We survey quarries, roofs and farmland, and we're done renting aircraft we can't repair. I want our own electric folding six-rotor drone in the 950 mm class, meaning 950 mm from one motor to the one opposite. It carries a 1.5 kg camera or scanner. We'd build about 20 a year for our own crews. Cost matters a fair bit: a mid-priced working tool, and bought electronics are fine.

Our payloads bolt on with four M3 screws on a 90 × 155 mm rectangle, hang up to 300 mm below that mount and want 12 V at about 1 A. The drone has to run on 22.2 V lithium packs, because that's what our chargers are for. I need 12 minutes of hover with the full payload, and full thrust of at least twice the loaded weight for windy days. Ready to fly without a payload, keep it under 5 kg. We only fly in dry weather, but we take off from stubble and gravel, on slopes up to 15 degrees. It should put up with a flat touchdown at half a metre a second with the payload on.

Between jobs it stands in a van bay 700 × 700 mm and 500 mm high, batteries on, payload off. One person has to fold and unfold it by hand, with no tools, no loose pieces and nothing to unplug. Our workshop is a small metalworking shop. We can't cut carbon fibre ourselves, and one fitter puts the whole thing together, so think about how he lines things up and how he changes a motor later.

# The design

**What it lifts and what it lands on**

I allow 4.2 kg for the craft, so with payload it weighs 5.7 kg, or 56 N. Each rotor then carries 9.3 N in hover. Twice the weight asks 18.6 N of each rotor, and I design the structure for 22 N.

With motors on a 950 mm circle, neighbours stand 475 mm apart. A 390 mm propeller leaves 85 mm between discs. By momentum theory, hover with payload takes 53 W of ideal power per rotor. At 55 % overall efficiency that is 574 W, or 26 A, and about 27 A with avionics and camera. Two packs of 4 Ah in parallel, used to 80 %, give 0.8 × 8 / 27 h = 14 minutes. A 330 mm propeller would need 18 % more power and leave almost nothing over the 12 minutes.

**Folding down, beside the legs**

Plug-in arms are loose pieces, so they are out. Arms that swing sideways take too much room: swung square, their motors still stand on a circle of 2 × √(197² + 278²) = 681 mm with the propellers beyond it, and not much further round each arm meets the next. Folded upward, the motors would stand about 660 mm above the floor in a 500 mm bay.

So the arms fold down. The hinge pin is 373 mm above the floor, which leaves a folded motor's axis at 95 mm. Each propeller is turned 15 degrees from square to its arm, so that it passes over one neighbour and under the other. The lowest blade edge is then about 38 mm up. A hinge 40 mm further in would put the blades on the floor. Four arms fold through 90 degrees; the two above the legs come to rest on the struts at 83.6.

**A hinge that thrust closes**

The pin lies 7 mm below the tube's axis, and the joint's faces butt above it. Thrust of 22 N at 278 mm, 6.1 N m, therefore presses the joint shut. An over-centre latch would need adjusting on six arms. I use a union nut instead: a sleeve on M30 × 1.5 clamps the halves with about 600 N at 3 N m of hand torque. After four turns it slides back along the tongue and stays there. An O-ring in its flange drags on the tongue, against vibration.

An unlocked arm must not drop on fingers. Its 0.22 kg at about 0.22 m asks 0.5 N m. Disc springs press two bronze washers on the lug with 600 N: 2 × 0.2 × 600 N × 3.3 mm = 0.8 N m, with a short radius because the springs bear close to the pin. Fork and tongue are 7075, turned and then milled. The pin is 42CrMo4.

**Arms tuned below the rotors**

The tube's strength is no issue. At the outer root clamp, 22 N × 346 mm is 7.6 N m, which puts 28 MPa in a 20 × 18 mm tube, and perhaps three or four times that at the edge of the hole for its setting screw, where woven carbon bears some 400. Vibration decides. Hover turns the rotors at 60 to 69 Hz. With carbon tube of 55 GPa I estimate the arms at 45 to 55 Hz, still to be tested. Aluminium tube of the same size is nearly 30 % stiffer, which would bring the upper end of that range close to hover speed, and it weighs three quarters more. The supplier cuts and drills the carbon tubes, since we can't.

**Two plates and forty-eight clamp halves**

A single thick plate would leave the controllers and wiring outside, where the packs need the room. Two 6061 plates, 2 mm thick and 26 mm apart, house them. They are laser-cut, so apart from the drilled clinch holes each plate is one flat cut.

Each arm is held by two clamps at the hub and two at the motor. All are 7075 halves, 26 mm tall as a pair, so one M3 × 35 bolt suits every station. The lower half is tapped for a screw from below. At both hub clamps and the inner motor clamp that screw's tip enters a hole in the tube. Together with a short screw in each hinge socket, this sets arm length, fold plane and motor tilt without measuring.

**Legs for slopes and a 300 mm camera**

Straight legs under the brackets would put the skids 224 mm apart, which tips at about 16 degrees. Splayed by 19 degrees they stand 468 mm apart. A 375 mm leg puts the payload mount 357 mm above the floor.

Touchdown at 0.5 m/s carries 0.71 J. A strut of 18 × 16 mm 7075 tube has a vertical stiffness of 3 × 71,700 × 1,936 / 334³ / sin² 19° = 105 N/mm, so each leg sees about 275 N if the skids slide freely outward and the rotors still carry the weight. Skids that grip the ground make the legs stiffer and the force higher, but bend the hub less for each newton. At the inner clamp bolts that makes 35 N m. If the two plates take it by bending alone, they reach about 220 MPa against a yield of 240. Plates of 1.5 mm would reach nearly 390. The leg brackets screw on with the clamp bolts of the two side arms.

**Motors, supply and wires**

The bought 4006 outrunners drive directly. At 380 rpm/V, 16 A gives 0.40 N m for three minutes, and 10 A gives 0.25 lasting. Full thrust of 22 N takes all of the 0.40, even with a good propeller; hover with payload then needs 0.40 × 9.3 / 22 = 0.17.

Six motors at 16 A draw 96 A, or 48 A through each pack's XT60 plug. A distribution board under the deck has a 30 A fuse for each drive, 5 V for the avionics and 12 V at 1.5 A for the payload. The fuses are soldered to its underside, where an iron reaches them with the hatch off. The payload's socket looks down through a slot of the hatch. An XT30 plug, as on the drives, would all but touch the payload's mount; a JST-XH plug ends 9.8 mm below the board and leaves its leads 4.6 mm to bend. It is plugged in before the payload is screwed on. Each motor's three leads run in one length through the arm to a plug of 11.5 × 5.2 mm. The plug passes the fold through a way of 15 × 8 mm. The leads lie in waves in the tube: 19 mm of slack, of which folding takes 13.

**How the fitter builds and mends it**

- The bottom plate gets its clinch nuts, posts and speed controllers first.
- Each arm is built aside with hinge, motor and leads, then laid in its lower clamps on the screw tips.
- The deck goes on with the board hanging under it, then the leg brackets with the clamp bolts, and then the legs.
- All twelve drive plugs are mated through a 136 mm opening in the bottom plate, and a hatch closes it.
- Avionics, propellers and packs come last.

To change a motor, the fitter opens the hatch, parts one plug, undoes the four clamp bolts at the motor, lifts it off on its plate and draws plug and leads out through the arm.

**Check against the brief**

- 950 mm between opposite motors: met.
- Payload mount, 90 × 155 mm and 300 mm deep: met, with 357 mm to the floor.
- 12 V at 1 A: designed for 1.5 A, with a converter and a socket good for 3 A each; to be tested under load.
- 22.2 V packs: met.
- 12 minutes' hover: 14 calculated, to be tested.
- Twice the loaded weight: 6 × 22 / 56 = 2.4, to be tested on a thrust stand.
- Under 5 kg: 4.2 kg allowed, but pieces and wires add up to nearer 4.5, to be weighed; at that, hover lasts about 13 minutes and full thrust is 2.2 times the loaded weight.
- 15 degree slope: met for standing, which tips at about 27 along the skids with the centre of mass at hub height; take-off from it is to be tested.
- Stubble and gravel: to be tested; the propellers turn about 420 mm up, but the motors are open. A 300 mm payload hangs only 57 mm up; if the buyer's stubble is taller, the legs must be longer.
- Touchdown at 0.5 m/s: to be tested; the plates' margin is thin, and at 6 kg with idle rotors the same sum gives some 250 MPa, over the yield. Before release they must be thicker, or the clamps' and tubes' share worked out.
- Van bay: met, about 580 × 620 × 450 mm folded.
- Folding by hand without tools: to be tested, since 3 N m is a firm grip on a 33 mm sleeve.
- Nothing loose or unplugged: met for folding, but with the packs left plugged in, the flight controller's 2 W empties the 1.6 Ah left after a flight within 18 hours; the model lacks a power switch, which it needs before release.
- Dry weather: accepted; motors and boards are open.
- No carbon cut in-house: met.
- Mid-range price: not costed; parts and hours have to be priced before release.

Some weak spots stay open. An arm folded through 90 degrees is good for about 60 N at its motor, because the stop bears only 7 mm from the pin: 60 × 278 / 7 = 2.4 kN. If the van knocks harder, which the buyer has yet to say, the stop must bear further from the pin. If friction falls to 0.15, the hinge holds only 0.6 N m. The rotors pass through the arms' resonance while spinning up; how far the arms then swing has to be worked out. There is no main fuse, since it would stop all six rotors at once, and the paired packs must be plugged in equally charged. A short ahead of the board could start a fire, so before release each pack needs its own fuse in the craft's plus lead, right behind the plug, able to carry the 96 A of all six motors and the avionics' share besides, so that one pack alone can keep the craft in the air. A full pack could also overheat an empty one, so before release each supply needs an ideal diode for the same current on the board, at some cost in weight, voltage and heat. Both needs are missed so far, and the model has neither the pack fuses nor the diodes. A bolt-down fuse of 125 A is 41 mm long without its lugs, but between edge guard and plug the two plus leads have only some 25 and 39 mm free. So the plugs have to move, the fuses need a holder, and the leads must be laid anew with the compass in mind. The XT60 plugs take 60 A at most, so for 96 A from one pack they must be larger too. For the diodes, the transistors, their cooling and their room on the board have to be worked out: at nearly 100 A, half a milliohm already makes 5 W. With the diodes in, the current between a full and an empty pack and the voltage peak when the rotors slow need a test. The compass stands close to the pack plugs, so its error under load needs a test with the fuses in, and also on one pack alone, when the fields of the two packs' leads no longer cancel.

design.py (build123d, millimetres) builds the pieces and their assembly, and ends with product, the parts list, where each made piece names the folder of its shop programs. Its other words: bodies: what moves as one, the first standing still; joins: how the copies of a body hold; joints: a tree, each at 0 in the pose drawn; stops: copies that meet at the end of a range; couples: gears, screws, belts and cables; cables: drawn only; order: each copy with the way it comes from, and how far; show: about six seconds of the product at work; carries: the load of its use; yearly: how many are made in a year; spec: the ratings, loads, sizes and flows of such a product; drives: what moves each axis; tools: tool points with their payload; balances: it walks, flies, swims or balances. Part 1 of 3:

FILE: design.py
"""Folding six direct-drive rotors on sleeve-locked arms, two packs on the deck, two T-legs."""
import functools
from math import acos, cos, pi, radians, sin, tan

from build123d import *


# ---- Layout. The craft's x runs along a side arm, its y along the packs and skids.
WHEELBASE = 950
ROTOR_R = WHEELBASE / 2
ARMS = 6
HEADING = 30
BLADE_ANGLES = (107, 8, -28, 6, -1, 44)
M3, M3_CORE, M3_CLEAR = 3, 2.5, 3.2
EDGE = 0.4  # lead-in chamfers
CLAMP_PLAY, BOND_PLAY = 0.1, 0.2  # of a strut in its slit bracket, and of a bonded tube in its seat
CLOCK_HOLE = 3.1  # in a tube's wall, for the tip of the M3 screw that sets it lengthwise and in roll

PLATE_T, HATCH_T = 2, 1
HUB_FLATS, HUB_CORNER_R, HUB_FILLET = 250, 134, 3
HUB_GAP = 26  # between the plates
ROOT_CLAMPS = (107, 129)
POST_R, POST_D, POST_THREAD = 116, 6, 8
HATCH_D, HATCH_OPENING, HATCH_CIRCLE = 158, 136, 148  # a plain cover below; with it off, a soldering iron reaches the fuses, and fingers all twelve plugs of the drives
VENT_R, VENT_L, VENT_W = 37, 22, 8  # cooling slots in the hatch
PAYLOAD_HOLES, STANDOFF_L = (90, 155), 10  # four M3 standoffs for a camera mount, which then clears the hatch's screws by 5
INSERT_HOLE, INSERT_D, INSERT_H, INSERT_SHANK = 4.2, 6.3, 1.5, 0.9  # M3 self-clinching nuts and standoffs in the bottom plate
DRIVER_HOLE = 6  # under the antenna stand's screws
GROMMET_AT, GROMMET_HOLE, GROMMET_BORE, GROMMET_D, GROMMET_LIP = (-18, 66), 18, 14, 22, 1.5
DECK = HUB_GAP / 2 + PLATE_T  # the deck's face above the arms' axes

# ---- Tubes. The arms are stock woven carbon tube, 20 x 18 and 55 GPa lengthwise: on the hub they ring at 45 to 55 Hz, below the rotors' 60 to 69 Hz in hover.
TUBE_D, TUBE_WALL, CARBON_DENSITY = 20, 1, 1.55e-3  # grams a cubic millimetre
STRUT_D, STRUT_WALL, SKID_D, SKID_WALL = 18, 1, 12, 1.5
TUBE_END_GAP = 0.5

# ---- Tube clamp, in two halves. Their bolts take 0.9 N m; from about 0.85 the halves meet, flat on both sides, and carry the rest.
CLAMP_W, CLAMP_T, CLAMP_CORNER, CLAMP_EDGE = 33, 7, 1, 0.3
CLAMP_NIP = 0.1  # the gap between the halves before they are drawn shut
BOLT_SPAN = 26

# ---- Fold; z runs outward from the split and y is up
FOLD_R = 197
SOCKET_D, SCREW_SEAT, SCREW_SPOT_D = 24, 11.6, 7
FORK_L, FORK_DEPTH, FORK_SCREW = 36, 23, 28
TONGUE_L, TONGUE_DEPTH, TONGUE_SCREW = 46, 30, 39
BARREL_D, COLLAR_Z = 28, 10  # the sleeve's flange bears on the back of the tongue's barrel
WAY_W, WAY_H, WAY_Y, WAY_CORNER, WAY_ROUND = 15, 8, 3.5, 3.5, 1  # the wires' way, which passes an MR30 plug; its mouths are rounded
FUNNEL_D, FUNNEL_ANGLE, TROUGH_D = 18, 118, 10  # a funnel leads into it; in the fork a trough keeps its floor below the lug's round back
LOCK_THREAD, LOCK_PITCH, THREAD_FROM = 30, 1.5, -11  # M30 x 1.5 on the fork, 6g in 6G
PIN_D, PIN_HEAD_D, PIN_DROP = 5, 6.5, 7  # shank and head each bear in one ear; a folded arm then takes 60 N at its motor
PIN_PLAY, EAR_PLAY = 0.1, 0.04  # in the lug, where it lets the faces of the split seat flat, and in the ears
PIN_SEAT, PIN_TIP_L, PIN_NECK_D, PIN_NECK_L, PIN_SLOT = 2.2, 5.5, 2.3, 0.8, (0.8, 1.2)  # the shank ends 0.5 short of the nut, which leaves that much to adjust
PIN_NUT_D, PIN_NUT_H, PIN_NUT_SEAT_D = 8, 4.5, 9
KNUCKLE_R, KNUCKLE_PLAY, LUG_W, EARS_X, EAR_ROOM, NOTCH_R, POCKET_R = 5, 0.3, 5, (-6, 9), 7, 2.5, 3.5
DISC_D, DISC_BORE, DISCS_T, DISC_FREE, DISC_RISE = 10, 5.2, 2 * 0.5, 0.25, 0.06  # two nested pairs of DIN 2093 A 10 in series, pressed down by 0.38 in all, give 600 N
WASHER_T, WASHER_CORNER = 0.8, 1  # a keyed bronze washer on each side of the lug: 0.8 N m at a friction of 0.2, where the arm's weight asks 0.5
STACK_PLAY = 0.2  # of lug, washers and slack springs in the fork's slot
HINGE_FLOOR = KNUCKLE_R + KNUCKLE_PLAY  # at 90 degrees the tongue's flat underside lies on this floor of the fork, out to 7 from the pin
SLEEVE_D, SLEEVE_L, SLEEVE_EDGE, SLEEVE_SHOULDER = 33, 27, 0.6, 1.5
SLEEVE_THREAD_L, SLEEVE_BORE, SLEEVE_PLAY, SLEEVE_TRAVEL = 9, 28.4, 0.2, 20
ORING_CORD, ORING_GROOVE_D, ORING_GROOVE_W = 1.5, 26.5, 2  # 24 x 1.5, squeezed by a sixth: its drag keeps the sleeve from working loose
UNSCREWED = 360 * SLEEVE_TRAVEL / LOCK_PITCH  # off its thread after four turns, the sleeve may be slid the rest, up to the head of the tube's screw
NUT_FLATS = 5.5
STUB_FROM = ROOT_CLAMPS[0] - CLAMP_T / 2 - 1
STUB_L = FOLD_R - FORK_L + FORK_DEPTH - TUBE_END_GAP - STUB_FROM
TUBE_FROM = FOLD_R + TONGUE_L - TONGUE_DEPTH + TUBE_END_GAP
TUBE_L = 287
FOLD_ANGLE, SIDE_FOLD_ANGLE = 90, 83.6  # the side arms come to rest on the struts
STOW_SKEW = 15  # folded, each propeller then passes over one neighbour and under the other

# ---- Motor mount
MOUNT_CLAMPS = 44
MOUNT_L, MOUNT_CORNER, MOUNT_BELLY_D = 51, 3.5, 38
KEEPER_WINDOW = (32, 16)
BUSH_BORE, BUSH_L, BUSH_T = 13.5, 6, 1.5  # guards the wires from the tube's edge and lets the motor's plug through
MOTOR_CIRCLE = 25  # four M3 on a 25 mm circle, the usual face of this motor size

# ---- Motor: a catalogue outrunner of the 4006 size, bought wound, magnetised and balanced; z = 0 is the face of its plate
MOTOR_D = 44
BASE_D, BASE_T, PILOT_D, PILOT_L, PILOT_PLAY = 36, 4, 12, 1, 0.3
BASE_NOTCH_W, BASE_NOTCH_R, BASE_NOTCH_FILLET = 9, 9, 3.5
BASE_SHOULDER_D, BASE_TOP = 16, 16.5
STATOR_D, STATOR_BORE, STATOR_Z, STATOR_H, SLOTS = 40, 13, 7.5, 6, 18
YOKE_D, SHOE_D, TOOTH_W, SLOT_MOUTH, COIL_RISE = 19, 37.6, 1.6, 1.6, 2.5
POLES, MAGNET_T, MAGNET_H, MAGNET_GAP = 24, 1, 7, 1
RING_BORE, RING_Z, RING_H = 42.4, 6, 10
BELL_SPIGOT_L, BELL_FLOOR, BELL_RIM, BELL_CROWN, BELL_TOP, BELL_SEAT_D = 2, 17.2, 18, 22, 24, 20
BELL_VENTS, BELL_VENT_R, BELL_VENT_W, BELL_VENT_ARC = 5, 15.2, 8.4, 18
SHAFT_D, SHAFT_PLAY, SHAFT_FROM, SHAFT_TO, CLIP_D, CLIP_T = 4, 0.04, -3.5, 30.5, 7, 1  # its two bearings are left out

# ---- Propeller, with the usual hub: a 4 mm pilot and two M3 12 apart
PROP_HUB_D, PROP_HUB_T, PROP_PILOT, PROP_SCREWS = 22, 5.5, 4, 12
COVER_D, COVER_T = 20, 2
BLADE = [  # radius, leading edge, trailing edge, pitch angle, thickness
    (4, -9.5, 9.5, 0, 4.8), (12, -9.5, 9.5, 1, 4.8), (22, -10, 11, 9, 4.5), (36, -10.5, 14, 18, 4),
    (54, -12, 20, 19, 3.6), (75, -13, 23.5, 16.5, 3.2), (98, -13, 22, 13, 2.7), (122, -12.5, 18.5, 10.5, 2.3),
    (146, -11.5, 14.5, 8.5, 1.9), (168, -10.5, 10.5, 7.5, 1.5), (183, -9.5, 8, 7, 1.2), (191, -6.5, 6.5, 6.5, 1), (195, -1.5, 5.5, 6.5, 0.8)]

# ---- Legs; z runs up the strut
LEG_ROOT, LEG_SPLAY, LEG_L = 112, 19, 375
LEG_SOCKET_D, LEG_FLATS, SLIT_W, SPOT_D = 23, 20.4, 1.5, 10
BRACKET_X, BRACKET_W, BRACKET_CORNER, BRACKET_SHOULDER = (-13, 22), 34, 4, -11
BRACKET_END, BRACKET_FLOOR, BRACKET_BOLT, BRACKET_SLIT = -41, -9, -31, -17
BRACKET_TAP, BRACKET_DRILL, RECESS_D, RECESS_H = 7, 10, 6.5, 2  # the recesses take the heads of the arm's clocking screws
TEE_TOP, TEE_FLOOR, TEE_BOLT, TEE_TAP = 36, 14, 26, 10  # socket
TEE_EYE_R, TEE_FLARE = 7.5, 20  # the eye round the skid stays 3 clear of the floor
STRUT_L = LEG_L + BRACKET_FLOOR - TEE_FLOOR
SKID_L = 384
FOOT_D, FOOT_L, FOOT_GRIP = 21, 109, 0.4  # the bore is 3 % under the skid
CAP_T, CAP_SPIGOT_L, CAP_PLAY = 4, 10, 0.5
ARM_Z = FOOT_D / 2 + LEG_L * cos(radians(LEG_SPLAY)) + DECK

# ---- Packs and straps
PACK_X, PACK_L, PACK_W = 62.5, 140, 49
PACK_H = 46  # that of six cells of 4000 mAh
BUMPER_W, BUMPER_L, BUMPER_DIP, BUMPER_WALL, PACK_ROUND = 53, 16, 3.5, 2, 3
PACK_WINDOW = (33, 114)
CELLS_L, LEAD_SLOT, LEAD_H = PACK_L - 2 * (BUMPER_DIP + BUMPER_WALL), (38, 6), 26
PAD_L, PAD_W, PAD_T = 124, 44, 2
STRAP_Y, STRAP_W, STRAP_T, STRAP_SLOT = 38, 20, 1.2, (4, 26)
TAIL_L, TAIL_SKEW = 104, 7
XT60_W, XT60_T, XT60_L, XT60_GRIP, XT60_PITCH = 15.6, 8.2, 16, 8, 7.2
XH_POLES, XH_PITCH, XH_L, XH_T = 7, 2.5, 8, 4  # the JST-XH balance plug of six cells

# ---- Edge guard: carries the pack leads over the bottom plate's edge, beside the third arm's clamps. Its origin lies under the leads' tie, and x runs outward.
GUARD_ARM, TIE_R, TIE_W, TIE_T, RIBBON = 120, 118, 2.5, 1, -26
GUARD_HEEL, GUARD_W, GUARD_H, GUARD_FLOOR, GUARD_LIP, GUARD_ROUND, GUARD_PLAY = 8, 18.4, 6, 2, 3, 1.5, 0.2
SOCKETS = [((28, 2), 90), ((28, -25), -120)]  # where each pack's plug hangs on its leads, and how it is turned

# ---- Electronics
BOARD_FLATS, BOARD_T, BOARD_HOLES, SPACER_H, SPACER_D = 80, 1.6, 30.5, 20, 6  # it hangs under the deck, by M3 on the usual 30.5 square
BOARD_CORNER = 3
INLETS, INLET_D = (-10.5, -3.5, 3.5, 10.5), 3.6  # minus, plus, plus, minus
AVIONICS_OUTLET = (-31, 18)
PAYLOAD_OUTLET = (40, -30)  # radius and angle; it looks down through a slot of the hatch
PAYLOAD_SOCKET = (7.4, 5.75, 7)  # JST-XH, two poles; with its plug it stands 9.8 tall, 4.6 short of the payload's mount
DRIVE_FUSE, CONVERTER_FUSE = (10.1, 3.1), (6.1, 2.7)  # length and thickness
CONVERTER, CAPACITOR_D, CAPACITOR_H = (7, 9, 4), 8, 7
ON_BOARD = [(piece, r, angle) for angle in (210, 270) for piece, r in (("Converter", 37), ("Output capacitor", 28))]  # radius and angle of each part
UNDER_BOARD = [*(("Drive fuse", 27.5, angle) for angle in range(0, 360, 60)), ("Converter fuse", 32, 210), ("Converter fuse", 32, 270), ("Payload socket", *PAYLOAD_OUTLET)]
XT30_W, XT30_T, XT30_PITCH, XT30_PIN, XT30_NOSE, XT30_BACK, XT30_PLUG_L = 10.2, 5.2, 5, 1.9, 6, 8, 10
MR30_W, MR30_PITCH, MR30_R, MR30_Z = 11.5, 3.5, 58, -1  # the motors' plugs lie in the hub, over the hatch; otherwise sized as an XT30
ESC_R, ESC_L, ESC_W, ESC_H = 84, 40, 22, 8  # between the arms, behind the hub's open sides
TAPE_L, TAPE_W, TAPE_T = 36, 18, 2
FC_L, FC_W, FC_H, FC_RAIL_L, FC_RAIL_H = 82, 50, 16, 10, 10
SERVO_PLUG, SERVO_PITCH, PORT_PLUG, PORT_DEPTH = (2.5, 8, 14), 5, (11, 4, 5), 2
DAMPER, DAMPER_T, DAMPER_SPAN = 15, 4, (30, 58)
RX_AT, RX_L, RX_W, RX_H = (-7, -79), 40, 20, 9
RX_PORT_DEPTH = 7  # for a servo plug in its end
STAND_AT, STAND_LUG, STAND_H, STAND_D, STAND_FOOT_T, DISH_D = (-22, 110), (15, -10), 43, 10, 4, 34
STAND_PILOT, STAND_BOSS_H = 2.3, 11
PUCK_D, PUCK_H, PUCK_LAMP_AT, PUCK_LAMP_D = 40, 12, (0, 10), 2
SOUNDER_AT, SOUNDER = (18, 105), (15, 14, 8)
SWITCH_AT, SWITCH = (18, 90), (13, 10, 7)
PHASE_D, BATTERY_D, SIGNAL_D, LOOM_D, THIN_D = 2.6, 3.6, 1.6, 2.4, 1.2  # the leads


def lathe_section(outside, inside=None):
    """The half section of a round piece from its outer and inner contours, each (radius, z) with z rising."""
    inside = inside or [(0, outside[0][1]), (0, outside[-1][1])]
    with BuildSketch(Plane.XZ, mode=Mode.PRIVATE) as section:
        with BuildLine():
            Polyline(*outside, *reversed(inside), close=True)
        make_face()
    return section.sketch


def ring_section(bore, outside, z0, z1):
    return lathe_section([(outside / 2, z0), (outside / 2, z1)], [(bore / 2, z0), (bore / 2, z1)])


def polar(radius, angle, across=0):
    a = radians(angle)
    return radius * cos(a) - across * sin(a), radius * sin(a) + across * cos(a)


# ======== Hub

def hub_outline():
    with BuildSketch(mode=Mode.PRIVATE) as outline:
        RegularPolygon(HUB_FLATS / 2, ARMS, major_radius=False)
        RegularPolygon(HUB_CORNER_R, ARMS, major_radius=False, rotation=30, mode=Mode.INTERSECT)
        fillet(outline.vertices(), HUB_FILLET)
    return outline.sketch


ROOT_HOLES = [polar(r, a, t) for a in range(0, 360, 60) for r in ROOT_CLAMPS for t in (-BOLT_SPAN / 2, BOLT_SPAN / 2)]
POST_HOLES = [polar(POST_R, a) for a in range(30, 360, 60)]
CLOCK_HOLES = [polar(r, a) for a in range(0, 360, 60) for r in ROOT_CLAMPS]
HATCH_HOLES = [polar(HATCH_CIRCLE / 2, a) for a in range(0, 360, 60)]
STANDOFF_HOLES = [(x * PAYLOAD_HOLES[0] / 2, y * PAYLOAD_HOLES[1] / 2) for x in (-1, 1) for y in (-1, 1)]
SPACER_HOLES = [(x * BOARD_HOLES / 2, y * BOARD_HOLES / 2) for x in (-1, 1) for y in (-1, 1)]
RIBBON_W = 4 * BATTERY_D
TIE_HOLES = [polar(TIE_R, GUARD_ARM, RIBBON + side * (RIBBON_W + TIE_T) / 2) for side in (-1, 1)]
STAND_HOLES = [STAND_AT, (STAND_AT[0] + STAND_LUG[0], STAND_AT[1] + STAND_LUG[1])]
STRAP_SLOTS = [(x + side * (PACK_W + STRAP_SLOT[0]) / 2, y) for x in (-PACK_X, PACK_X) for side in (-1, 1) for y in (-STRAP_Y, STRAP_Y)]


def make_top_plate():
    with BuildPart() as plate:
        extrude(hub_outline(), PLATE_T)
        with Locations(*ROOT_HOLES, *POST_HOLES, *STAND_HOLES, *SPACER_HOLES):
            Hole(M3_CLEAR / 2)
        with Locations(GROMMET_AT):
            Hole(GROMMET_HOLE / 2)
        with BuildSketch():
            with Locations(*STRAP_SLOTS):
                SlotOverall(STRAP_SLOT[1], STRAP_SLOT[0], rotation=90)
        extrude(amount=PLATE_T, mode=Mode.SUBTRACT)
    return plate.part


def make_bottom_plate():
    with BuildPart() as plate:
        extrude(hub_outline(), PLATE_T)
        Hole(HATCH_OPENING / 2)
        with Locations(*ROOT_HOLES, *CLOCK_HOLES, *POST_HOLES, *TIE_HOLES):
            Hole(M3_CLEAR / 2)
        with Locations(*HATCH_HOLES, *STANDOFF_HOLES):
            Hole(INSERT_HOLE / 2)
        with Locations(*STAND_HOLES):
            Hole(DRIVER_HOLE / 2)
    return plate.part


def make_hatch():
    with BuildPart() as hatch:
        Cylinder(HATCH_D / 2, HATCH_T, align=(Align.CENTER, Align.CENTER, Align.MIN))
        with Locations(*HATCH_HOLES):
            Hole(M3_CLEAR / 2)
        with BuildSketch():
            with PolarLocations(VENT_R, ARMS, start_angle=30):
                SlotOverall(VENT_L, VENT_W)
        extrude(amount=HATCH_T, mode=Mode.SUBTRACT)
    return hatch.part


POST_OUTSIDE = [(POST_D / 2 - EDGE, 0), (POST_D / 2, EDGE), (POST_D / 2, HUB_GAP - EDGE), (POST_D / 2 - EDGE, HUB_GAP)]


def make_hub_post():
    with BuildPart() as post:
        revolve(lathe_section(POST_OUTSIDE), Axis.Z)
        with Locations((0, 0, HUB_GAP)):
            Hole(M3_CORE / 2)
        with Locations((0, 0, HUB_GAP), Rot(180, 0, 0)):
            Hole(M3 / 2, POST_THREAD)
    return post.part


def clamp_outline():
    """The lower half, seen along the tube."""
    with BuildSketch(mode=Mode.PRIVATE) as outline:
        with Locations((0, -CLAMP_NIP / 2)):
            Rectangle(CLAMP_W, (HUB_GAP - CLAMP_NIP) / 2, align=(Align.CENTER, Align.MAX))
        fillet(outline.vertices().group_by(Axis.Y)[0], CLAMP_CORNER)
        Circle(TUBE_D / 2, mode=Mode.SUBTRACT)
    return outline.sketch


def make_clamp_cap():
    """Half a clamp. Each bolt passes through a solid pillar, so that the halves close straight on the tube and then on each other."""
    with BuildPart() as cap:
        extrude(clamp_outline(), CLAMP_T / 2, both=True)
        with Locations((0, 0, CLAMP_T / 2), Pos(0, 0, -CLAMP_T / 2) * Rot(180, 0, 0)):
            CounterSinkHole(TUBE_D / 2 - CLAMP_EDGE, TUBE_D / 2 + CLAMP_EDGE, CLAMP_T / 2, 90)
        with Locations(Plane.XZ):
            with GridLocations(BOLT_SPAN, 0, 2, 1):
                Hole(M3_CLEAR / 2)
    return cap.part


def make_tube_clamp():
    """The half under the tube. A screw from below holds it on its plate and clocks the tube."""
    with BuildPart() as clamp:
        add(make_clamp_cap())
        with Locations(Plane.XZ.offset(HUB_GAP / 2)):
            Hole(M3 / 2, HUB_GAP / 2)
    return clamp.part


def make_edge_guard():
    """A nylon trough that keeps the four leads off plate and clamps. Its rounded lip hangs over the plate's edge, and the leads' tie passes through its notches."""
    plate = Pos(-TIE_R, -RIBBON) * Rot(0, 0, -GUARD_ARM) * hub_outline()
    with BuildPart() as guard:
        with BuildSketch(Plane.XY.offset(-PLATE_T)):
            add(plate)
            offset(amount=GUARD_LIP)
            with Locations((-GUARD_HEEL, 0)):
                Rectangle(TIE_R, GUARD_W, align=(Align.MIN, Align.CENTER), mode=Mode.INTERSECT)
        extrude(amount=PLATE_T + GUARD_H)
        with BuildSketch():
            add(plate)
            offset(amount=GUARD_PLAY)
        extrude(amount=-PLATE_T, mode=Mode.SUBTRACT)
        with Locations((0, 0, GUARD_FLOOR)):
            Box(TIE_R, RIBBON_W + 2 * GUARD_PLAY, GUARD_H, align=(Align.CENTER, Align.CENTER, Align.MIN), mode=Mode.SUBTRACT)
        floor = guard.faces().filter_by(Plane.XY).filter_by_position(Axis.Z, GUARD_FLOOR / 2, (GUARD_FLOOR + GUARD_H) / 2)[0]
        fillet(floor.edges() - floor.edges().filter_by(Axis.X), GUARD_ROUND)
        with GridLocations(0, RIBBON_W + GUARD_W, 1, 2):
            Box(TIE_W + 2 * GUARD_PLAY, GUARD_W, 2 * GUARD_H, mode=Mode.SUBTRACT)
    return guard.part


# ======== Arms

def tube(d, wall, length, holes=(), clock_holes=()):
    """A length of tube along z. A hole is (z, plane), through both walls square to that plane; a clocking hole is (z, side), in the wall toward +y or -y."""
    with BuildPart() as piece:
        with BuildSketch():
            Circle(d / 2)
            Circle(d / 2 - wall, mode=Mode.SUBTRACT)
        extrude(amount=length)
        for z, plane in holes:
            with Locations(Pos(0, 0, z) * plane.location):
                Hole(M3_CLEAR / 2)
        for z, side in clock_holes:
            with Locations(Pos(0, side * d / 2, z) * Rot(-side * 90, 0, 0)):
                Hole(CLOCK_HOLE / 2, d / 2)
    return piece.part


MOUNT_STATIONS = (ROTOR_R - MOUNT_CLAMPS / 2, ROTOR_R + MOUNT_CLAMPS / 2)
STUB_HOLES = [(FOLD_R - FORK_SCREW - STUB_FROM, 1), *((r - STUB_FROM, -1) for r in ROOT_CLAMPS)]
TUBE_HOLES = [(FOLD_R + TONGUE_SCREW - TUBE_FROM, 1), (MOUNT_STATIONS[0] - TUBE_FROM, -1)]


def make_stub_tube():
    return tube(TUBE_D, TUBE_WALL, STUB_L, clock_holes=STUB_HOLES)


def make_arm_tube():
    return tube(TUBE_D, TUBE_WALL, TUBE_L, clock_holes=TUBE_HOLES)


SOCKET_BORE, STACK_T = TUBE_D + BOND_PLAY, LUG_W + 2 * WASHER_T
SLOT_X = (-STACK_T / 2, STACK_T / 2 + 2 * (DISCS_T + DISC_FREE) + STACK_PLAY)  # the inner faces of the far and the near ear
THREAD_CHAMFER = (LOCK_THREAD - BARREL_D) / 2
FUNNEL_L, TROUGH_POINT = (d / 2 / tan(radians(FUNNEL_ANGLE / 2)) for d in (FUNNEL_D, TROUGH_D))
FORK_SEAT, TONGUE_SEAT = FORK_DEPTH - FORK_L, TONGUE_L - TONGUE_DEPTH
FORK_OUTSIDE = [(SOCKET_D / 2 - EDGE, -FORK_L), (SOCKET_D / 2, EDGE - FORK_L), (SOCKET_D / 2, THREAD_FROM), (BARREL_D / 2, THREAD_FROM),
                (LOCK_THREAD / 2, THREAD_FROM + THREAD_CHAMFER), (LOCK_THREAD / 2, -HINGE_FLOOR - THREAD_CHAMFER), (BARREL_D / 2, -HINGE_FLOOR), (BARREL_D / 2, KNUCKLE_R)]
FORK_INSIDE = [(SOCKET_BORE / 2 + EDGE, -FORK_L), (SOCKET_BORE / 2, EDGE - FORK_L), (SOCKET_BORE / 2, FORK_SEAT), (FUNNEL_D / 2, FORK_SEAT),
               (TROUGH_D / 2, FORK_SEAT + FUNNEL_L - TROUGH_POINT), (TROUGH_D / 2, -HINGE_FLOOR), (0, TROUGH_POINT - HINGE_FLOOR), (0, KNUCKLE_R)]
TONGUE_OUTSIDE = [(BARREL_D / 2, -KNUCKLE_R), (BARREL_D / 2, COLLAR_Z - 0.3), (BARREL_D / 2 - 0.3, COLLAR_Z), (SOCKET_D / 2, COLLAR_Z),
                  (SOCKET_D / 2, TONGUE_L - 3 * EDGE), (SOCKET_D / 2 - EDGE, TONGUE_L)]
TONGUE_INSIDE = [(0, -KNUCKLE_R), (0, TONGUE_SEAT - FUNNEL_L), (FUNNEL_D / 2, TONGUE_SEAT), (SOCKET_BORE / 2, TONGUE_SEAT),
                 (SOCKET_BORE / 2, TONGUE_L - EDGE), (SOCKET_BORE / 2 + EDGE, TONGUE_L)]


def beyond_the_knuckle(side):
    """All that lies on one side of the split, but for the round knuckle about the pin; seen along the pin."""
    with BuildSketch(Plane.YZ, mode=Mode.PRIVATE) as waste:
        with Locations((0, side * KNUCKLE_R)):
            Rectangle(SLEEVE_D, 2 * KNUCKLE_R)
        with Locations((-PIN_DROP, 0)):
            Circle(KNUCKLE_R, mode=Mode.SUBTRACT)
    return waste.sketch


def wire_way():
    with BuildSketch(mode=Mode.PRIVATE) as way:
        with Locations((0, WAY_Y)):
            RectangleRounded(WAY_W, WAY_H, WAY_CORNER)
    return way.sketch


def way_mouth(half):
    """The edges where the wires' way meets the face of the split."""
    return next(wire for face in half.faces().filter_by(Plane.XY) if abs(face.center().Z) < 0.01 for wire in face.inner_wires()).edges()


def socket_screw(z):
    """The seat and thread of the short screw that clocks a bonded tube; only its chamfered tip stands into the tube's bore."""
    with BuildPart(mode=Mode.PRIVATE) as cut:
        with Locations(Pos(0, SCREW_SEAT, z) * Rot(-90, 0, 0)):
            Cylinder(SCREW_SPOT_D / 2, 1, align=(Align.CENTER, Align.CENTER, Align.MIN))
            Cylinder(M3 / 2, SOCKET_D / 4, align=(Align.CENTER, Align.CENTER, Align.MAX))
    return cut.part


def make_hinge_fork():
    beside = (EARS_X[0] - SLEEVE_D / 2, EARS_X[1] + SLEEVE_D / 2)
    with BuildPart() as fork:
        revolve(lathe_section(FORK_OUTSIDE, FORK_INSIDE), Axis.Z)
        extrude(beyond_the_knuckle(1), SLEEVE_D / 2, both=True, mode=Mode.SUBTRACT)
        extrude(wire_way(), FORK_SEAT, mode=Mode.SUBTRACT)
        fillet(way_mouth(fork), WAY_ROUND)
        with BuildSketch(Plane.XY.offset(-HINGE_FLOOR)):  # the slot for the lug, its washers and springs, and a flat beside each ear
            with Locations((SLOT_X[0], WAY_Y)):
                Rectangle(SLOT_X[1] - SLOT_X[0], SLEEVE_D, align=(Align.MIN, Align.MAX))
            with Locations(*[(x, KNUCKLE_R - PIN_DROP) for x in beside]):
                RectangleRounded(SLEEVE_D, SLEEVE_D, NOTCH_R, align=(Align.CENTER, Align.MAX))
        extrude(amount=HINGE_FLOOR + KNUCKLE_R, mode=Mode.SUBTRACT)
        with BuildSketch():
            with Locations(*[(x, 0) for x in beside]):
                Rectangle(SLEEVE_D, SLEEVE_D)
        extrude(amount=KNUCKLE_R, mode=Mode.SUBTRACT)
        with Locations(Pos(EARS_X[1], -PIN_DROP, 0) * Plane.YZ.location):  # the near ear takes the pin's head, the far one its shank
            CounterBoreHole(PIN_D / 2, PIN_HEAD_D / 2, EARS_X[1], EARS_X[1] - EARS_X[0])
        with Locations(Pos(EARS_X[0], -PIN_DROP, 0) * Plane.YZ.location):
            Cylinder(PIN_NUT_SEAT_D / 2, BARREL_D / 2, align=(Align.CENTER, Align.CENTER, Align.MAX), mode=Mode.SUBTRACT)
        add(socket_screw(-FORK_SCREW), mode=Mode.SUBTRACT)
    return fork.part


def make_hinge_tongue():
    with BuildPart() as tongue:
        revolve(lathe_section(TONGUE_OUTSIDE, TONGUE_INSIDE), Axis.Z)
        extrude(beyond_the_knuckle(-1), SLEEVE_D / 2, both=True, mode=Mode.SUBTRACT)
        extrude(wire_way(), TONGUE_SEAT, mode=Mode.SUBTRACT)
        fillet(way_mouth(tongue), WAY_ROUND)
        with Locations((0, -PIN_DROP - HINGE_FLOOR, 0)):  # the flat that stops the fold
            Box(SLEEVE_D, SLEEVE_D, 2 * COLLAR_Z, align=(Align.CENTER, Align.MAX, Align.CENTER), mode=Mode.SUBTRACT)
        with BuildSketch(Plane.YZ.offset(LUG_W / 2), Plane.YZ.offset(-LUG_W / 2 - BARREL_D)):  # room for the fork's ears on both sides of the lug
            with Locations((HINGE_FLOOR - PIN_DROP, EAR_ROOM)):
                RectangleRounded(SLEEVE_D, SLEEVE_D, POCKET_R, align=(Align.MAX, Align.MAX))
        extrude(amount=BARREL_D, mode=Mode.SUBTRACT)
        with Locations(Pos(0, -PIN_DROP, 0) * Plane.YZ.location):
            Hole((PIN_D + PIN_PLAY) / 2)
        add(socket_screw(TONGUE_SCREW), mode=Mode.SUBTRACT)
    return tongue.part


FAR_EAR_T, PIN_R, PIN_HEAD_R = SLOT_X[0] - EARS_X[0], (PIN_D - EAR_PLAY) / 2, (PIN_HEAD_D - EAR_PLAY) / 2
PIN_TIP, PIN_HEAD_Z, PIN_TOP = -PIN_SEAT - PIN_TIP_L, STACK_T + 2 * (DISCS_T + DISC_RISE), EARS_X[1] - SLOT_X[0] + 0.2
PIN_OUTSIDE = [(M3 / 2 - EDGE, PIN_TIP), (M3 / 2, PIN_TIP + EDGE), (M3 / 2, -PIN_SEAT), (PIN_R - 0.15, -PIN_SEAT), (PIN_R, 0.3 - PIN_SEAT), (PIN_R, PIN_HEAD_Z),
               (PIN_HEAD_R, PIN_HEAD_Z), (PIN_HEAD_R, PIN_TOP - 0.3), (PIN_HEAD_R - 0.3, PIN_TOP)]


def make_hinge_pin():
    """A stepped bolt; z = 0 is the far ear's inner face. Its nut draws the head against the disc springs, and so sets the friction. The thread only carries their pull."""
    with BuildPart() as pin:
        revolve(lathe_section(PIN_OUTSIDE), Axis.Z)
        revolve(ring_section(PIN_NECK_D, PIN_D, -PIN_SEAT - PIN_NECK_L, -PIN_SEAT), Axis.Z, mode=Mode.SUBTRACT)
        with Locations((0, 0, PIN_TOP)):
            Box(2 * PIN_HEAD_D, PIN_SLOT[0], 2 * PIN_SLOT[1], mode=Mode.SUBTRACT)
    return pin.part


def make_friction_washer():
    """Its straight back lies on the floor of the fork's slot, so that only the lug slips, and neither springs nor nut are turned; its hole has play on the pin."""
    with BuildPart() as washer:
        with BuildSketch() as outline:
            Circle(KNUCKLE_R)
            Rectangle(HINGE_FLOOR, 2 * KNUCKLE_R, align=(Align.MAX, Align.CENTER))
            fillet(outline.vertices().group_by(Axis.X)[0], WASHER_CORNER)
        extrude(amount=WASHER_T)
        Hole(DISC_BORE / 2)
    return washer.part


SLEEVE_END, SLEEVE_THREAD_TO, FLANGE_BORE = THREAD_FROM + SLEEVE_L, THREAD_FROM + SLEEVE_THREAD_L, SOCKET_D + SLEEVE_PLAY
ORING_Z = (COLLAR_Z + SLEEVE_END) / 2
SLEEVE_OUTSIDE = [(SLEEVE_D / 2 - SLEEVE_EDGE, THREAD_FROM), (SLEEVE_D / 2, THREAD_FROM + SLEEVE_EDGE),
                  (SLEEVE_D / 2, SLEEVE_END - SLEEVE_SHOULDER), (SLEEVE_D / 2 - SLEEVE_SHOULDER, SLEEVE_END)]
SLEEVE_INSIDE = [(LOCK_THREAD / 2 + 0.3, THREAD_FROM), (LOCK_THREAD / 2, THREAD_FROM + 0.3), (LOCK_THREAD / 2, SLEEVE_THREAD_TO), (SLEEVE_BORE / 2, SLEEVE_THREAD_TO),
                 (SLEEVE_BORE / 2, COLLAR_Z), (FLANGE_BORE / 2 + 0.3, COLLAR_Z), (FLANGE_BORE / 2, COLLAR_Z + 0.3), (FLANGE_BORE / 2, SLEEVE_END)]


def make_lock_sleeve():
    """A union nut: screwed on the fork, its flange draws the tongue against the split, by 600 N at 3 N m. The knurl is drawn plain"""
    with BuildPart() as sleeve:
        revolve(lathe_section(SLEEVE_OUTSIDE, SLEEVE_INSIDE), Axis.Z)
        revolve(ring_section(SOCKET_D, ORING_GROOVE_D, ORING_Z - ORING_GROOVE_W / 2, ORING_Z + ORING_GROOVE_W / 2), Axis.Z, mode=Mode.SUBTRACT)
    return sleeve.part


def make_motor_plate():
    with BuildPart() as plate:
        with BuildSketch() as outline:
            RectangleRounded(MOUNT_L, CLAMP_W, MOUNT_CORNER)
            Circle(MOUNT_BELLY_D / 2)
            fillet([v for v in outline.vertices() if abs(v.X) < MOUNT_BELLY_D / 2 and abs(abs(v.Y) - CLAMP_W / 2) < 0.01], MOUNT_CORNER)
        extrude(amount=PLATE_T)
        Hole((PILOT_D + PILOT_PLAY) / 2)
        with GridLocations(MOUNT_CLAMPS, BOLT_SPAN, 2, 2):
            Hole(M3_CLEAR / 2)
        with PolarLocations(MOTOR_CIRCLE / 2, 4, start_angle=45):
            Hole(M3_CLEAR / 2)
    return plate.part


def make_keeper_plate():
    with BuildPart() as plate:
        with BuildSketch():
            RectangleRounded(MOUNT_L, CLAMP_W, MOUNT_CORNER)
            RectangleRounded(*KEEPER_WINDOW, MOUNT_CORNER, mode=Mode.SUBTRACT)
        extrude(amount=PLATE_T)
        with GridLocations(MOUNT_CLAMPS, BOLT_SPAN, 2, 2):
            Hole(M3_CLEAR / 2)
        with Locations((-MOUNT_CLAMPS / 2, 0)):  # for the clocking screw
            Hole(M3_CLEAR / 2)
    return plate.part


def make_wire_bush():
    spigot = (TUBE_D - 2 * TUBE_WALL - CAP_PLAY) / 2
    with BuildPart() as bush:
        revolve(lathe_section([(spigot - EDGE, -BUSH_L), (spigot, EDGE - BUSH_L), (spigot, 0), (TUBE_D / 2, 0), (TUBE_D / 2, BUSH_T)]), Axis.Z)
        Hole(BUSH_BORE / 2)
        inner, outer = bush.edges().filter_by(GeomType.CIRCLE).sort_by(SortBy.RADIUS)[:2].sort_by(Axis.Z)
        fillet(outer, BUSH_T)
        fillet(inner, EDGE)
    return bush.part


# ======== Motors

BASE_OUTSIDE = [(PILOT_D / 2 - EDGE, -PILOT_L), (PILOT_D / 2, EDGE - PILOT_L), (PILOT_D / 2, 0), (BASE_D / 2 - EDGE, 0), (BASE_D / 2, EDGE),
                (BASE_D / 2, BASE_T - EDGE), (BASE_D / 2 - EDGE, BASE_T), (BASE_SHOULDER_D / 2, BASE_T), (BASE_SHOULDER_D / 2, STATOR_Z),
                (STATOR_BORE / 2, STATOR_Z), (STATOR_BORE / 2, BASE_TOP)]


def make_motor_base():
    with BuildPart() as base:
        revolve(lathe_section(BASE_OUTSIDE), Axis.Z)
        Hole(SHAFT_D / 2)
        with BuildSketch():  # air comes in through the notches, and the leads leave by one of them
            with PolarLocations(BASE_NOTCH_R, 4):
                RectangleRounded(BASE_D / 2, BASE_NOTCH_W, BASE_NOTCH_FILLET, align=(Align.MIN, Align.CENTER))
        extrude(amount=BASE_T, mode=Mode.SUBTRACT)
        with PolarLocations(MOTOR_CIRCLE / 2, 4, start_angle=45):
            Hole(M3 / 2)
    return base.part


RING_TOP = RING_Z + RING_H
BELL_BOTTOM, BELL_BORE, JOURNAL_D = RING_TOP - BELL_SPIGOT_L, RING_BORE - 2 * MAGNET_T, SHAFT_D - SHAFT_PLAY
BELL_OUTSIDE = [(RING_BORE / 2, BELL_BOTTOM), (RING_BORE / 2, RING_TOP), (MOTOR_D / 2, RING_TOP),
                (MOTOR_D / 2, BELL_RIM), (BELL_SEAT_D / 2, BELL_CROWN), (BELL_SEAT_D / 2, BELL_TOP - EDGE), (BELL_SEAT_D / 2 - EDGE, BELL_TOP)]
BELL_INSIDE = [(BELL_BORE / 2, BELL_BOTTOM), (BELL_BORE / 2, BELL_FLOOR), (JOURNAL_D / 2, BELL_FLOOR), (JOURNAL_D / 2, BELL_TOP)]


def bell_vent():
    with BuildSketch(mode=Mode.PRIVATE) as vent:
        with BuildLine(mode=Mode.PRIVATE):
            middle = CenterArc((0, 0), BELL_VENT_R, 90 - BELL_VENT_ARC / 2, BELL_VENT_ARC)
        SlotArc(middle, BELL_VENT_W)
    return vent.sketch


def make_motor_bell():
    with BuildPart() as bell:
        revolve(lathe_section(BELL_OUTSIDE, BELL_INSIDE), Axis.Z)
        with BuildSketch(Plane.XY.offset(BELL_FLOOR)):
            with PolarLocations(0, BELL_VENTS):
                add(bell_vent())
        extrude(amount=BELL_TOP - BELL_FLOOR, mode=Mode.SUBTRACT)
        with GridLocations(PROP_SCREWS, 0, 2, 1):
            Hole(M3 / 2)
    return bell.part


def make_flux_ring():
    """The steel ring with its magnets, north and south in turn."""
    with BuildPart() as ring:
        with BuildSketch(Plane.XY.offset(BELL_BOTTOM)):
            Circle(RING_BORE / 2)
            Circle(BELL_BORE / 2, mode=Mode.SUBTRACT)
            with PolarLocations(RING_BORE / 2, POLES):
                Rectangle(4 * MAGNET_T, MAGNET_GAP, mode=Mode.SUBTRACT)
        extrude(amount=-MAGNET_H)
        revolve(ring_section(RING_BORE, MOTOR_D, RING_Z, RING_TOP), Axis.Z)
    return ring.part


def make_motor_shaft():
    """With its shoulder on the upper bearing and its clip under the lower one."""
    with BuildPart() as shaft:
        revolve(lathe_section([(JOURNAL_D / 2, SHAFT_FROM), (JOURNAL_D / 2, SHAFT_TO - EDGE), (JOURNAL_D / 2 - EDGE, SHAFT_TO)]), Axis.Z)
        revolve(ring_section(0, CLIP_D, BASE_TOP, BELL_FLOOR), Axis.Z)
        revolve(ring_section(0, CLIP_D, -PILOT_L - SHAFT_PLAY - CLIP_T, -PILOT_L - SHAFT_PLAY), Axis.Z)
    return shaft.part


def make_stator_core():
    with BuildPart() as core:
        with BuildSketch(Plane.XY.offset(STATOR_Z)):
            Circle(STATOR_D / 2)
            Circle(SHOE_D / 2, mode=Mode.SUBTRACT)
            with PolarLocations(STATOR_D / 2, SLOTS, start_angle=180 / SLOTS):
                Rectangle(STATOR_D / 8, SLOT_MOUTH, mode=Mode.SUBTRACT)
            with PolarLocations(0, SLOTS):
                Rectangle((SHOE_D + STATOR_D) / 4, TOOTH_W, align=(Align.MIN, Align.CENTER))
            Circle(YOKE_D / 2)
            Circle(STATOR_BORE / 2, mode=Mode.SUBTRACT)
        extrude(amount=STATOR_H)
    return core.part


def make_stator_winding():
    """A coil on each tooth, and under them the ring of links that joins them in star."""
    inner, outer = YOKE_D / 2 + 1, SHOE_D / 2 - 0.8
    with BuildPart(mode=Mode.PRIVATE) as coil:
        for r, rise in ((inner, COIL_RISE - 0.5), (outer, COIL_RISE)):
            with BuildSketch(Plane.YZ.offset(r)):
                with Locations((0, STATOR_Z + STATOR_H / 2)):
                    RectangleRounded(2 * r * tan(radians(180 / SLOTS)) - 0.5, STATOR_H + 2 * rise, 1.2)
        loft(ruled=True)
        with Locations((inner, 0, STATOR_Z + STATOR_H / 2)):
            Box(STATOR_D, TOOTH_W, STATOR_H, mode=Mode.SUBTRACT)
    with BuildPart() as winding:
        revolve(ring_section(YOKE_D, YOKE_D + 5, STATOR_Z - COIL_RISE, STATOR_Z - 1), Axis.Z)
        with PolarLocations(0, SLOTS):
            add(coil.part)
    return winding.part


def aerofoil(r, lead, trail, angle, thickness, hand):
    """A cambered blade section at radius r; toward the hub it turns into an even lens."""
    blend = min(max((r - 12) / 40, 0), 1)

    def point(f, side):
        y = lead + f * (trail - lead)
        half = thickness * ((1 - blend) * (f * (1 - f)) ** 0.5 + blend * 1.3 * f ** 0.5 * (1 - f)) + 0.15 * f
        camber = blend * 0.16 * (trail - lead) * f * (1 - f)
        return r, hand * y, PROP_HUB_T / 2 - y * tan(radians(angle)) + camber + side * half

    stations = (1, 0.9, 0.7, 0.45, 0.22, 0.07)
    points = [point(f, 1) for f in stations] + [point(0, 0)] + [point(f, -1) for f in reversed(stations)]
    return Face(Wire([Edge.make_spline(points, parameters=[-6, -5.3, -4.3, -3.1, -1.9, -0.9, 0, 0.9, 1.9, 3.1, 4.3, 5.3, 6]), Edge.make_line(points[-1], points[0])]))


def propeller(hand):
    with BuildPart(mode=Mode.PRIVATE) as blade:
        loft([aerofoil(*row, hand) for row in BLADE])
    with BuildPart() as prop:
        Cylinder(PROP_HUB_D / 2, PROP_HUB_T, rotation=(0, 0, 90), align=(Align.CENTER, Align.CENTER, Align.MIN))
        with PolarLocations(0, 2):
            add(blade.part)
        Hole(PROP_PILOT / 2)
        with GridLocations(PROP_SCREWS, 0, 2, 1):
            Hole(M3_CLEAR / 2)
    return prop.part


def make_propeller_cw():
    return propeller(1)


def make_propeller_ccw():
    return propeller(-1)


COVER_OUTSIDE = [(COVER_D / 2, 0), (COVER_D / 2, COVER_T - 0.6), (COVER_D / 2 - 0.6, COVER_T)]
COVER_BORE = PROP_PILOT + 0.2


def make_propeller_cover():
    with BuildPart() as cover:
        revolve(lathe_section(COVER_OUTSIDE), Axis.Z)
        Hole(COVER_BORE / 2)
        with GridLocations(PROP_SCREWS, 0, 2, 1):
            Hole(M3_CLEAR / 2)
    return cover.part


# ======== Legs

LEG_BORE, TEE_BORE, SKID_BORE = STRUT_D + CLAMP_PLAY, STRUT_D + BOND_PLAY, SKID_D + BOND_PLAY
BRACKET_RECESSES = [(r - LEG_ROOT, 0) for r in ROOT_CLAMPS]
BRACKET_HOLES = [(r - LEG_ROOT, side * BOLT_SPAN / 2) for r in ROOT_CLAMPS for side in (-1, 1)]


def bracket_flange():
    with BuildSketch(Plane.XY.offset(BRACKET_SHOULDER), mode=Mode.PRIVATE) as flange:
        with Locations((sum(BRACKET_X) / 2, 0)):
            RectangleRounded(BRACKET_X[1] - BRACKET_X[0], BRACKET_W, BRACKET_CORNER)
    return flange.sketch


def bracket_socket():
    with BuildSketch(Plane.XY.offset(BRACKET_END), mode=Mode.PRIVATE) as socket:
        Circle(LEG_SOCKET_D / 2)
        Rectangle(2 * LEG_SOCKET_D, LEG_FLATS, mode=Mode.INTERSECT)
    return socket.sketch


def make_leg_bracket():
    """A slit socket under a wedge; the side arm's clamp bolts screw into the wedge's face."""
    face = Plane(Rot(0, LEG_SPLAY, 0))
    with BuildPart() as bracket:
        extrude(bracket_flange(), -2 * BRACKET_SHOULDER)
        split(bisect_by=face, keep=Keep.BOTTOM)
        extrude(bracket_socket(), BRACKET_SHOULDER - BRACKET_END)
        with Locations(Pos(0, 0, BRACKET_END) * Rot(180, 0, 0)):
            CounterSinkHole(LEG_BORE / 2, LEG_BORE / 2 + EDGE, BRACKET_FLOOR - BRACKET_END, 90)
        with Locations((0, 0, BRACKET_SLIT)):
            Box(2 * LEG_SOCKET_D, SLIT_W, -BRACKET_END, align=(Align.CENTER, Align.CENTER, Align.MAX), mode=Mode.SUBTRACT)
        with Locations(Pos(0, 0, BRACKET_BOLT) * Plane.XZ.location):
            Hole(M3_CLEAR / 2)
        with Locations(face):
            with Locations(*BRACKET_HOLES):
                CounterBoreHole(M3_CORE / 2, M3 / 2, BRACKET_TAP, BRACKET_DRILL)
            with Locations(*BRACKET_RECESSES):
                Hole(RECESS_D / 2, RECESS_H)
    return bracket.part


STRUT_HOLES = (TEE_BOLT - TEE_FLOOR, STRUT_L + BRACKET_BOLT - BRACKET_FLOOR)


def make_strut():
    return tube(STRUT_D, STRUT_WALL, STRUT_L, [(STRUT_HOLES[0], Plane.YZ), (STRUT_HOLES[1], Plane.XZ)])


TEE_OUTSIDE = [(LEG_SOCKET_D / 2, -TEE_EYE_R - 1), (LEG_SOCKET_D / 2, TEE_TOP - EDGE), (LEG_SOCKET_D / 2 - EDGE, TEE_TOP)]
TEE_INSIDE = [(0, -TEE_EYE_R - 1), (0, TEE_FLOOR), (TEE_BORE / 2, TEE_FLOOR), (TEE_BORE / 2, TEE_TOP - EDGE), (TEE_BORE / 2 + EDGE, TEE_TOP)]


def tee_flank(z=None):
    """Seen along the skid, the point (x, z) of the tee's sloping flank at that height; without one, where it leaves the eye."""
    x0, z0 = polar(TEE_EYE_R, -TEE_FLARE)
    return (x0, z0) if z is None else (x0 + (z - z0) * tan(radians(TEE_FLARE)), z)


def make_tee():
    """Skid and strut are bonded in. A screw in the socket's floor pins the skid, and a bolt passes through the strut."""
    (x0, z0), (x1, z1) = tee_flank(), tee_flank(TEE_TOP)
    with BuildPart() as tee:
        revolve(lathe_section(TEE_OUTSIDE, TEE_INSIDE), Axis.Z)
        with BuildSketch(Plane.XZ):
            with BuildLine():
                Polyline((x0, z0), (x1, z1), (-x1, z1), (-x0, z0))
                ThreePointArc((-x0, z0), (0, -TEE_EYE_R), (x0, z0))
            make_face()
        extrude(amount=LEG_SOCKET_D, both=True, mode=Mode.INTERSECT)
        with Locations(Plane.XZ):
            Hole(SKID_BORE / 2)
        with Locations((0, 0, TEE_FLOOR)):
            Hole(M3 / 2, TEE_TAP)
        with Locations(Pos(0, 0, TEE_BOLT) * Plane.YZ.location):
            Hole(M3_CLEAR / 2)
            with Locations((0, 0, LEG_FLATS / 2), Pos(0, 0, -LEG_FLATS / 2) * Rot(180, 0, 0)):
                Cylinder(SPOT_D / 2, 3, align=(Align.CENTER, Align.CENTER, Align.MIN), mode=Mode.SUBTRACT)
    return tee.part


SKID_HOLES = [(SKID_L / 2, -1)]


def make_skid():
    return tube(SKID_D, SKID_WALL, SKID_L, clock_holes=SKID_HOLES)


def make_skid_sleeve():
    with BuildPart() as sleeve:
        revolve(ring_section(SKID_D - FOOT_GRIP, FOOT_D, 0, FOOT_L), Axis.Z)
    return sleeve.part


def make_skid_cap():
    spigot = (SKID_D - 2 * SKID_WALL - CAP_PLAY) / 2
    with BuildPart() as cap:
        revolve(lathe_section([(spigot - 0.8, -CAP_SPIGOT_L), (spigot, 0.8 - CAP_SPIGOT_L), (spigot, 0), (FOOT_D / 2 - 0.5, 0), (FOOT_D / 2 - 0.5, CAP_T)]), Axis.Z)
        fillet(cap.edges().filter_by(GeomType.CIRCLE).sort_by(Axis.Z)[-1], CAP_T - 1)
    return cap.part


# ======== Packs

def make_pack_cells():
    with BuildPart() as cells:
        with BuildSketch(Plane.XZ):
            with Locations((0, PACK_H / 2)):
                RectangleRounded(PACK_W - 2 * BUMPER_WALL, PACK_H - 2 * BUMPER_WALL, 1.5)
        extrude(amount=CELLS_L / 2, both=True)
    return cells.part

def make_pack_bumper():
    """The pack's guard: thick corner blocks, joined by rails round a window."""
    dip_r = 50
    with BuildPart() as bumper:
        with BuildSketch() as outline:
            Rectangle(PACK_W, PACK_L)
            with GridLocations(0, PACK_L - BUMPER_L, 1, 2):
                Rectangle(BUMPER_W, BUMPER_L)
            with GridLocations(0, PACK_L + 2 * (dip_r - BUMPER_DIP), 1, 2):
                Circle(dip_r, mode=Mode.SUBTRACT)
            chamfer([v for v in outline.vertices() if abs(abs(v.X) - BUMPER_W / 2) < 0.01 and abs(v.Y) < PACK_L / 2 - 1], 1.9)
            fillet([v for v in outline.vertices() if abs(v.Y) > PACK_L / 2 - 0.01], 4)
        extrude(amount=PACK_H)
        with BuildSketch(Plane.XZ):
            with Locations((0, PACK_H / 2)):
                RectangleRounded(PACK_W, PACK_H, PACK_ROUND)
        rails = extrude(amount=PACK_L / 2 - BUMPER_L, both=True, mode=Mode.PRIVATE)
        with BuildSketch(Plane.XZ):
            with Locations((0, PACK_H / 2)):
                RectangleRounded(BUMPER_W, PACK_H, PACK_ROUND + 2)
        blocks = extrude(amount=PACK_L / 2, both=True, mode=Mode.PRIVATE)
        with BuildSketch(Plane.YZ):
            with Locations((0, PACK_H / 2)):
                RectangleRounded(PACK_L, PACK_H, PACK_ROUND)
        extrude(amount=BUMPER_W, both=True, mode=Mode.INTERSECT)
        add(blocks, mode=Mode.INTERSECT)
        Box(2 * BUMPER_W, PACK_L - 2 * BUMPER_L, 3 * PACK_H, mode=Mode.SUBTRACT)
        add(rails)
        add(make_pack_cells(), mode=Mode.SUBTRACT)
        with BuildSketch(Plane.XY.offset(PACK_H - BUMPER_WALL)):
            RectangleRounded(*PACK_WINDOW, PACK_ROUND)
        extrude(amount=BUMPER_WALL, mode=Mode.SUBTRACT)
        with BuildSketch(Plane.XZ):
            with Locations((0, LEAD_H)):
                SlotOverall(*LEAD_SLOT)
        extrude(amount=-PACK_L / 2, mode=Mode.SUBTRACT)
    return bumper.part


def pad(length, width, thickness):
    with BuildPart() as piece:
        with BuildSketch():
            RectangleRounded(length, width, 2)
        extrude(amount=thickness)
    return piece.part


def make_pack_pad():
    return pad(PAD_W, PAD_L, PAD_T)


def strap(tail):
    """A hook-and-loop strap round a pack and under the deck, with its buckle; z = 0 is the deck."""
    top = PAD_T + PACK_H
    with BuildPart() as piece:
        with BuildSketch(Plane.XZ) as loop:
            with Locations((0, (top - PLATE_T) / 2)):
                RectangleRounded(PACK_W + 2 * STRAP_T, top + PLATE_T + 2 * STRAP_T, STRAP_T)
            with Locations((0, top + STRAP_T)):
                Rectangle(2 * PACK_W, top / 2, align=(Align.CENTER, Align.MAX), mode=Mode.SUBTRACT)
                RectangleRounded(PACK_W + 2 * STRAP_T, top, PACK_ROUND + STRAP_T, align=(Align.CENTER, Align.MAX))
            with Locations((0, -PLATE_T)):
                Rectangle(PACK_W, top / 2, align=(Align.CENTER, Align.MIN), mode=Mode.SUBTRACT)
            with Locations((0, top)):
                RectangleRounded(PACK_W, top, PACK_ROUND, align=(Align.CENTER, Align.MAX), mode=Mode.SUBTRACT)
        extrude(amount=STRAP_W / 2, both=True)
        with BuildSketch(Plane.XY.offset(top + STRAP_T / 2)):
            with Locations((-tail * 7 or 12, 0)):
                RectangleRounded(10, STRAP_W + 5, 2)
                Rectangle(5, STRAP_W - 1, mode=Mode.SUBTRACT)
        extrude(amount=2.5)
        if tail:  # the free end is laid over to the other pack's strap
            with BuildSketch(Plane.XY.offset(top + STRAP_T)):
                with Locations(Pos(PACK_W / 4, 0) * Rot(0, 0, TAIL_SKEW)):
                    RectangleRounded(TAIL_L, STRAP_W, 3, align=(Align.MIN, Align.CENTER))
            extrude(amount=STRAP_T)
    return piece.part


def make_long_strap():
    return strap(True)


def make_short_strap():
    return strap(False)


def keyed(width, thickness):
    """The section of an XT plug: two corners are cut, so that it goes in one way only."""
    with BuildSketch(mode=Mode.PRIVATE) as section:
        Rectangle(width, thickness)
        chamfer(section.vertices().group_by(Axis.X)[-1], thickness / 4)
    return section.sketch


def make_pack_plug():
    with BuildPart() as plug:
        extrude(keyed(XT60_W, XT60_T), XT60_GRIP)
        extrude(keyed(XT60_W - 2, XT60_T - 2), -XT60_GRIP)
    return plug.part


def make_pack_socket():
    with BuildPart() as socket:
        extrude(keyed(XT60_W, XT60_T), -XT60_L)
        extrude(keyed(XT60_W - 2, XT60_T - 2), -XT60_GRIP, mode=Mode.SUBTRACT)
    return socket.part


def make_balance_plug():
    with BuildPart() as plug:
        Box(XH_L, (XH_POLES + 1) * XH_PITCH, XH_T)
        with Locations((1, 0, XH_T / 2)):
            with GridLocations(0, (XH_POLES - 1) * XH_PITCH, 1, 2):
                Box(6, 0.8, 1.2)
    return plug.part


# ======== Electronics

def make_power_board():
    with BuildPart() as board:
        with BuildSketch() as outline:
            RegularPolygon(BOARD_FLATS / 2, ARMS, major_radius=False, rotation=30)
            fillet(outline.vertices(), BOARD_CORNER)
        extrude(amount=BOARD_T)
        with GridLocations(BOARD_HOLES, BOARD_HOLES, 2, 2):
            Hole(M3_CLEAR / 2)
        with Locations(*[(x, 0) for x in INLETS]):
            Hole(INLET_D / 2)
        with Locations(*[polar(PAYLOAD_OUTLET[0] + side * XH_PITCH / 2, PAYLOAD_OUTLET[1]) for side in (-1, 1)]):
            Hole(0.5)
        with PolarLocations(BOARD_FLATS / 2 - XT30_BACK, ARMS):
            with GridLocations(0, XT30_PITCH, 1, 2):
                Hole(XT30_PIN / 2)
    return board.part


def make_board_spacer():
    with BuildPart() as spacer:
        revolve(ring_section(M3_CLEAR, SPACER_D, 0, SPACER_H), Axis.Z)
    return spacer.part


def board_fuse(length, thickness):
    """A ceramic body between its two soldered caps."""
    with BuildPart() as fuse:
        with Locations((0, 0, thickness / 2)):
            Box(thickness - EDGE, length, thickness - EDGE)
            with GridLocations(0, length - thickness / 2, 1, 2):
                Box(thickness, thickness / 2, thickness)
    return fuse.part


def make_drive_fuse():
    return board_fuse(*DRIVE_FUSE)


def make_converter_fuse():
    return board_fuse(*CONVERTER_FUSE)


def make_converter():
    with BuildPart() as converter:
        Box(*CONVERTER, align=(Align.CENTER, Align.CENTER, Align.MIN))
    return converter.part


def make_output_capacitor():
    with BuildPart() as capacitor:
        Cylinder(CAPACITOR_D / 2, CAPACITOR_H, align=(Align.CENTER, Align.CENTER, Align.MIN))
    return capacitor.part


def make_payload_socket():
    """A shroud round two pins; z = 0 lies on the board."""
    length, width, height = PAYLOAD_SOCKET
    with BuildPart() as socket:
        Box(length, width, height, align=(Align.CENTER, Align.CENTER, Align.MIN))
        with Locations((0, 0, 2)):
            Box(length - 1.6, width - 1.6, height, align=(Align.CENTER, Align.CENTER, Align.MIN), mode=Mode.SUBTRACT)
            with GridLocations(XH_PITCH, 0, 2, 1):
                Box(0.64, 0.64, height - 3, align=(Align.CENTER, Align.CENTER, Align.MIN))
    return socket.part


def make_drive_socket():
    with BuildPart() as socket:
        extrude(keyed(XT30_W, XT30_T), -XT30_BACK / 2)
        extrude(keyed(XT30_W - 1.4, XT30_T - 1.4), XT30_NOSE)
        with BuildSketch():
            with GridLocations(XT30_PITCH, 0, 2, 1):
                Rectangle(2, XT30_T)
        extrude(amount=-XT30_BACK - 1)
    return socket.part


def make_drive_plug():
    with BuildPart() as plug:
        extrude(keyed(XT30_W, XT30_T), XT30_PLUG_L)
        extrude(keyed(XT30_W - 1.4, XT30_T - 1.4), XT30_NOSE, mode=Mode.SUBTRACT)
    return plug.part


def make_phase_socket():
    with BuildPart() as socket:
        extrude(keyed(MR30_W, XT30_T), -XT30_PLUG_L)
        extrude(keyed(MR30_W - 1.4, XT30_T - 1.4), XT30_NOSE)
    return socket.part


def make_phase_plug():
    with BuildPart() as plug:
        extrude(keyed(MR30_W, XT30_T), XT30_PLUG_L)
        extrude(keyed(MR30_W - 1.4, XT30_T - 1.4), XT30_NOSE, mode=Mode.SUBTRACT)
    return plug.part


def make_servo_plug():
    with BuildPart() as plug:
        Box(*SERVO_PLUG, align=(Align.CENTER, Align.CENTER, Align.MIN))
        chamfer(plug.edges().filter_by(Axis.Z).group_by(Axis.X)[-1], 0.7)
    return plug.part


def make_port_plug():
    with BuildPart() as plug:
        Box(*PORT_PLUG, align=(Align.CENTER, Align.CENTER, Align.MIN))
        with Locations((0, PORT_PLUG[1] / 2, PORT_PLUG[2] - 1)):  # its latch
            Box(4, 2, 2)
    return plug.part


def make_cable_tie():
    """Round the four pack leads, and through guard and bottom plate; z = 0 is the guard's floor."""
    under = GUARD_FLOOR + PLATE_T
    with BuildPart() as tie:
        with BuildSketch(Plane.YZ):
            with Locations((0, (BATTERY_D - under) / 2)):
                RectangleRounded(RIBBON_W + 2 * TIE_T, BATTERY_D + under + 2 * TIE_T, TIE_T)
                Rectangle(RIBBON_W, BATTERY_D + under, mode=Mode.SUBTRACT)
        extrude(amount=TIE_W / 2, both=True)
        with Locations((0, 0, BATTERY_D)):
            Box(4.5, 4.5, 3.5, align=(Align.CENTER, Align.CENTER, Align.MIN))
    return tie.part


def make_speed_controller():
    with BuildPart() as esc:
        with BuildSketch(Plane.YZ):
            with Locations((0, ESC_H / 2)):
                RectangleRounded(ESC_W, ESC_H, 1.5)
        extrude(amount=ESC_L / 2, both=True)
        with Locations((3, 0, ESC_H)):  # the fins of its heat sink
            with GridLocations(0, 3, 1, 6):
                Box(ESC_L - 14, 1.5, 3, mode=Mode.SUBTRACT)
    return esc.part
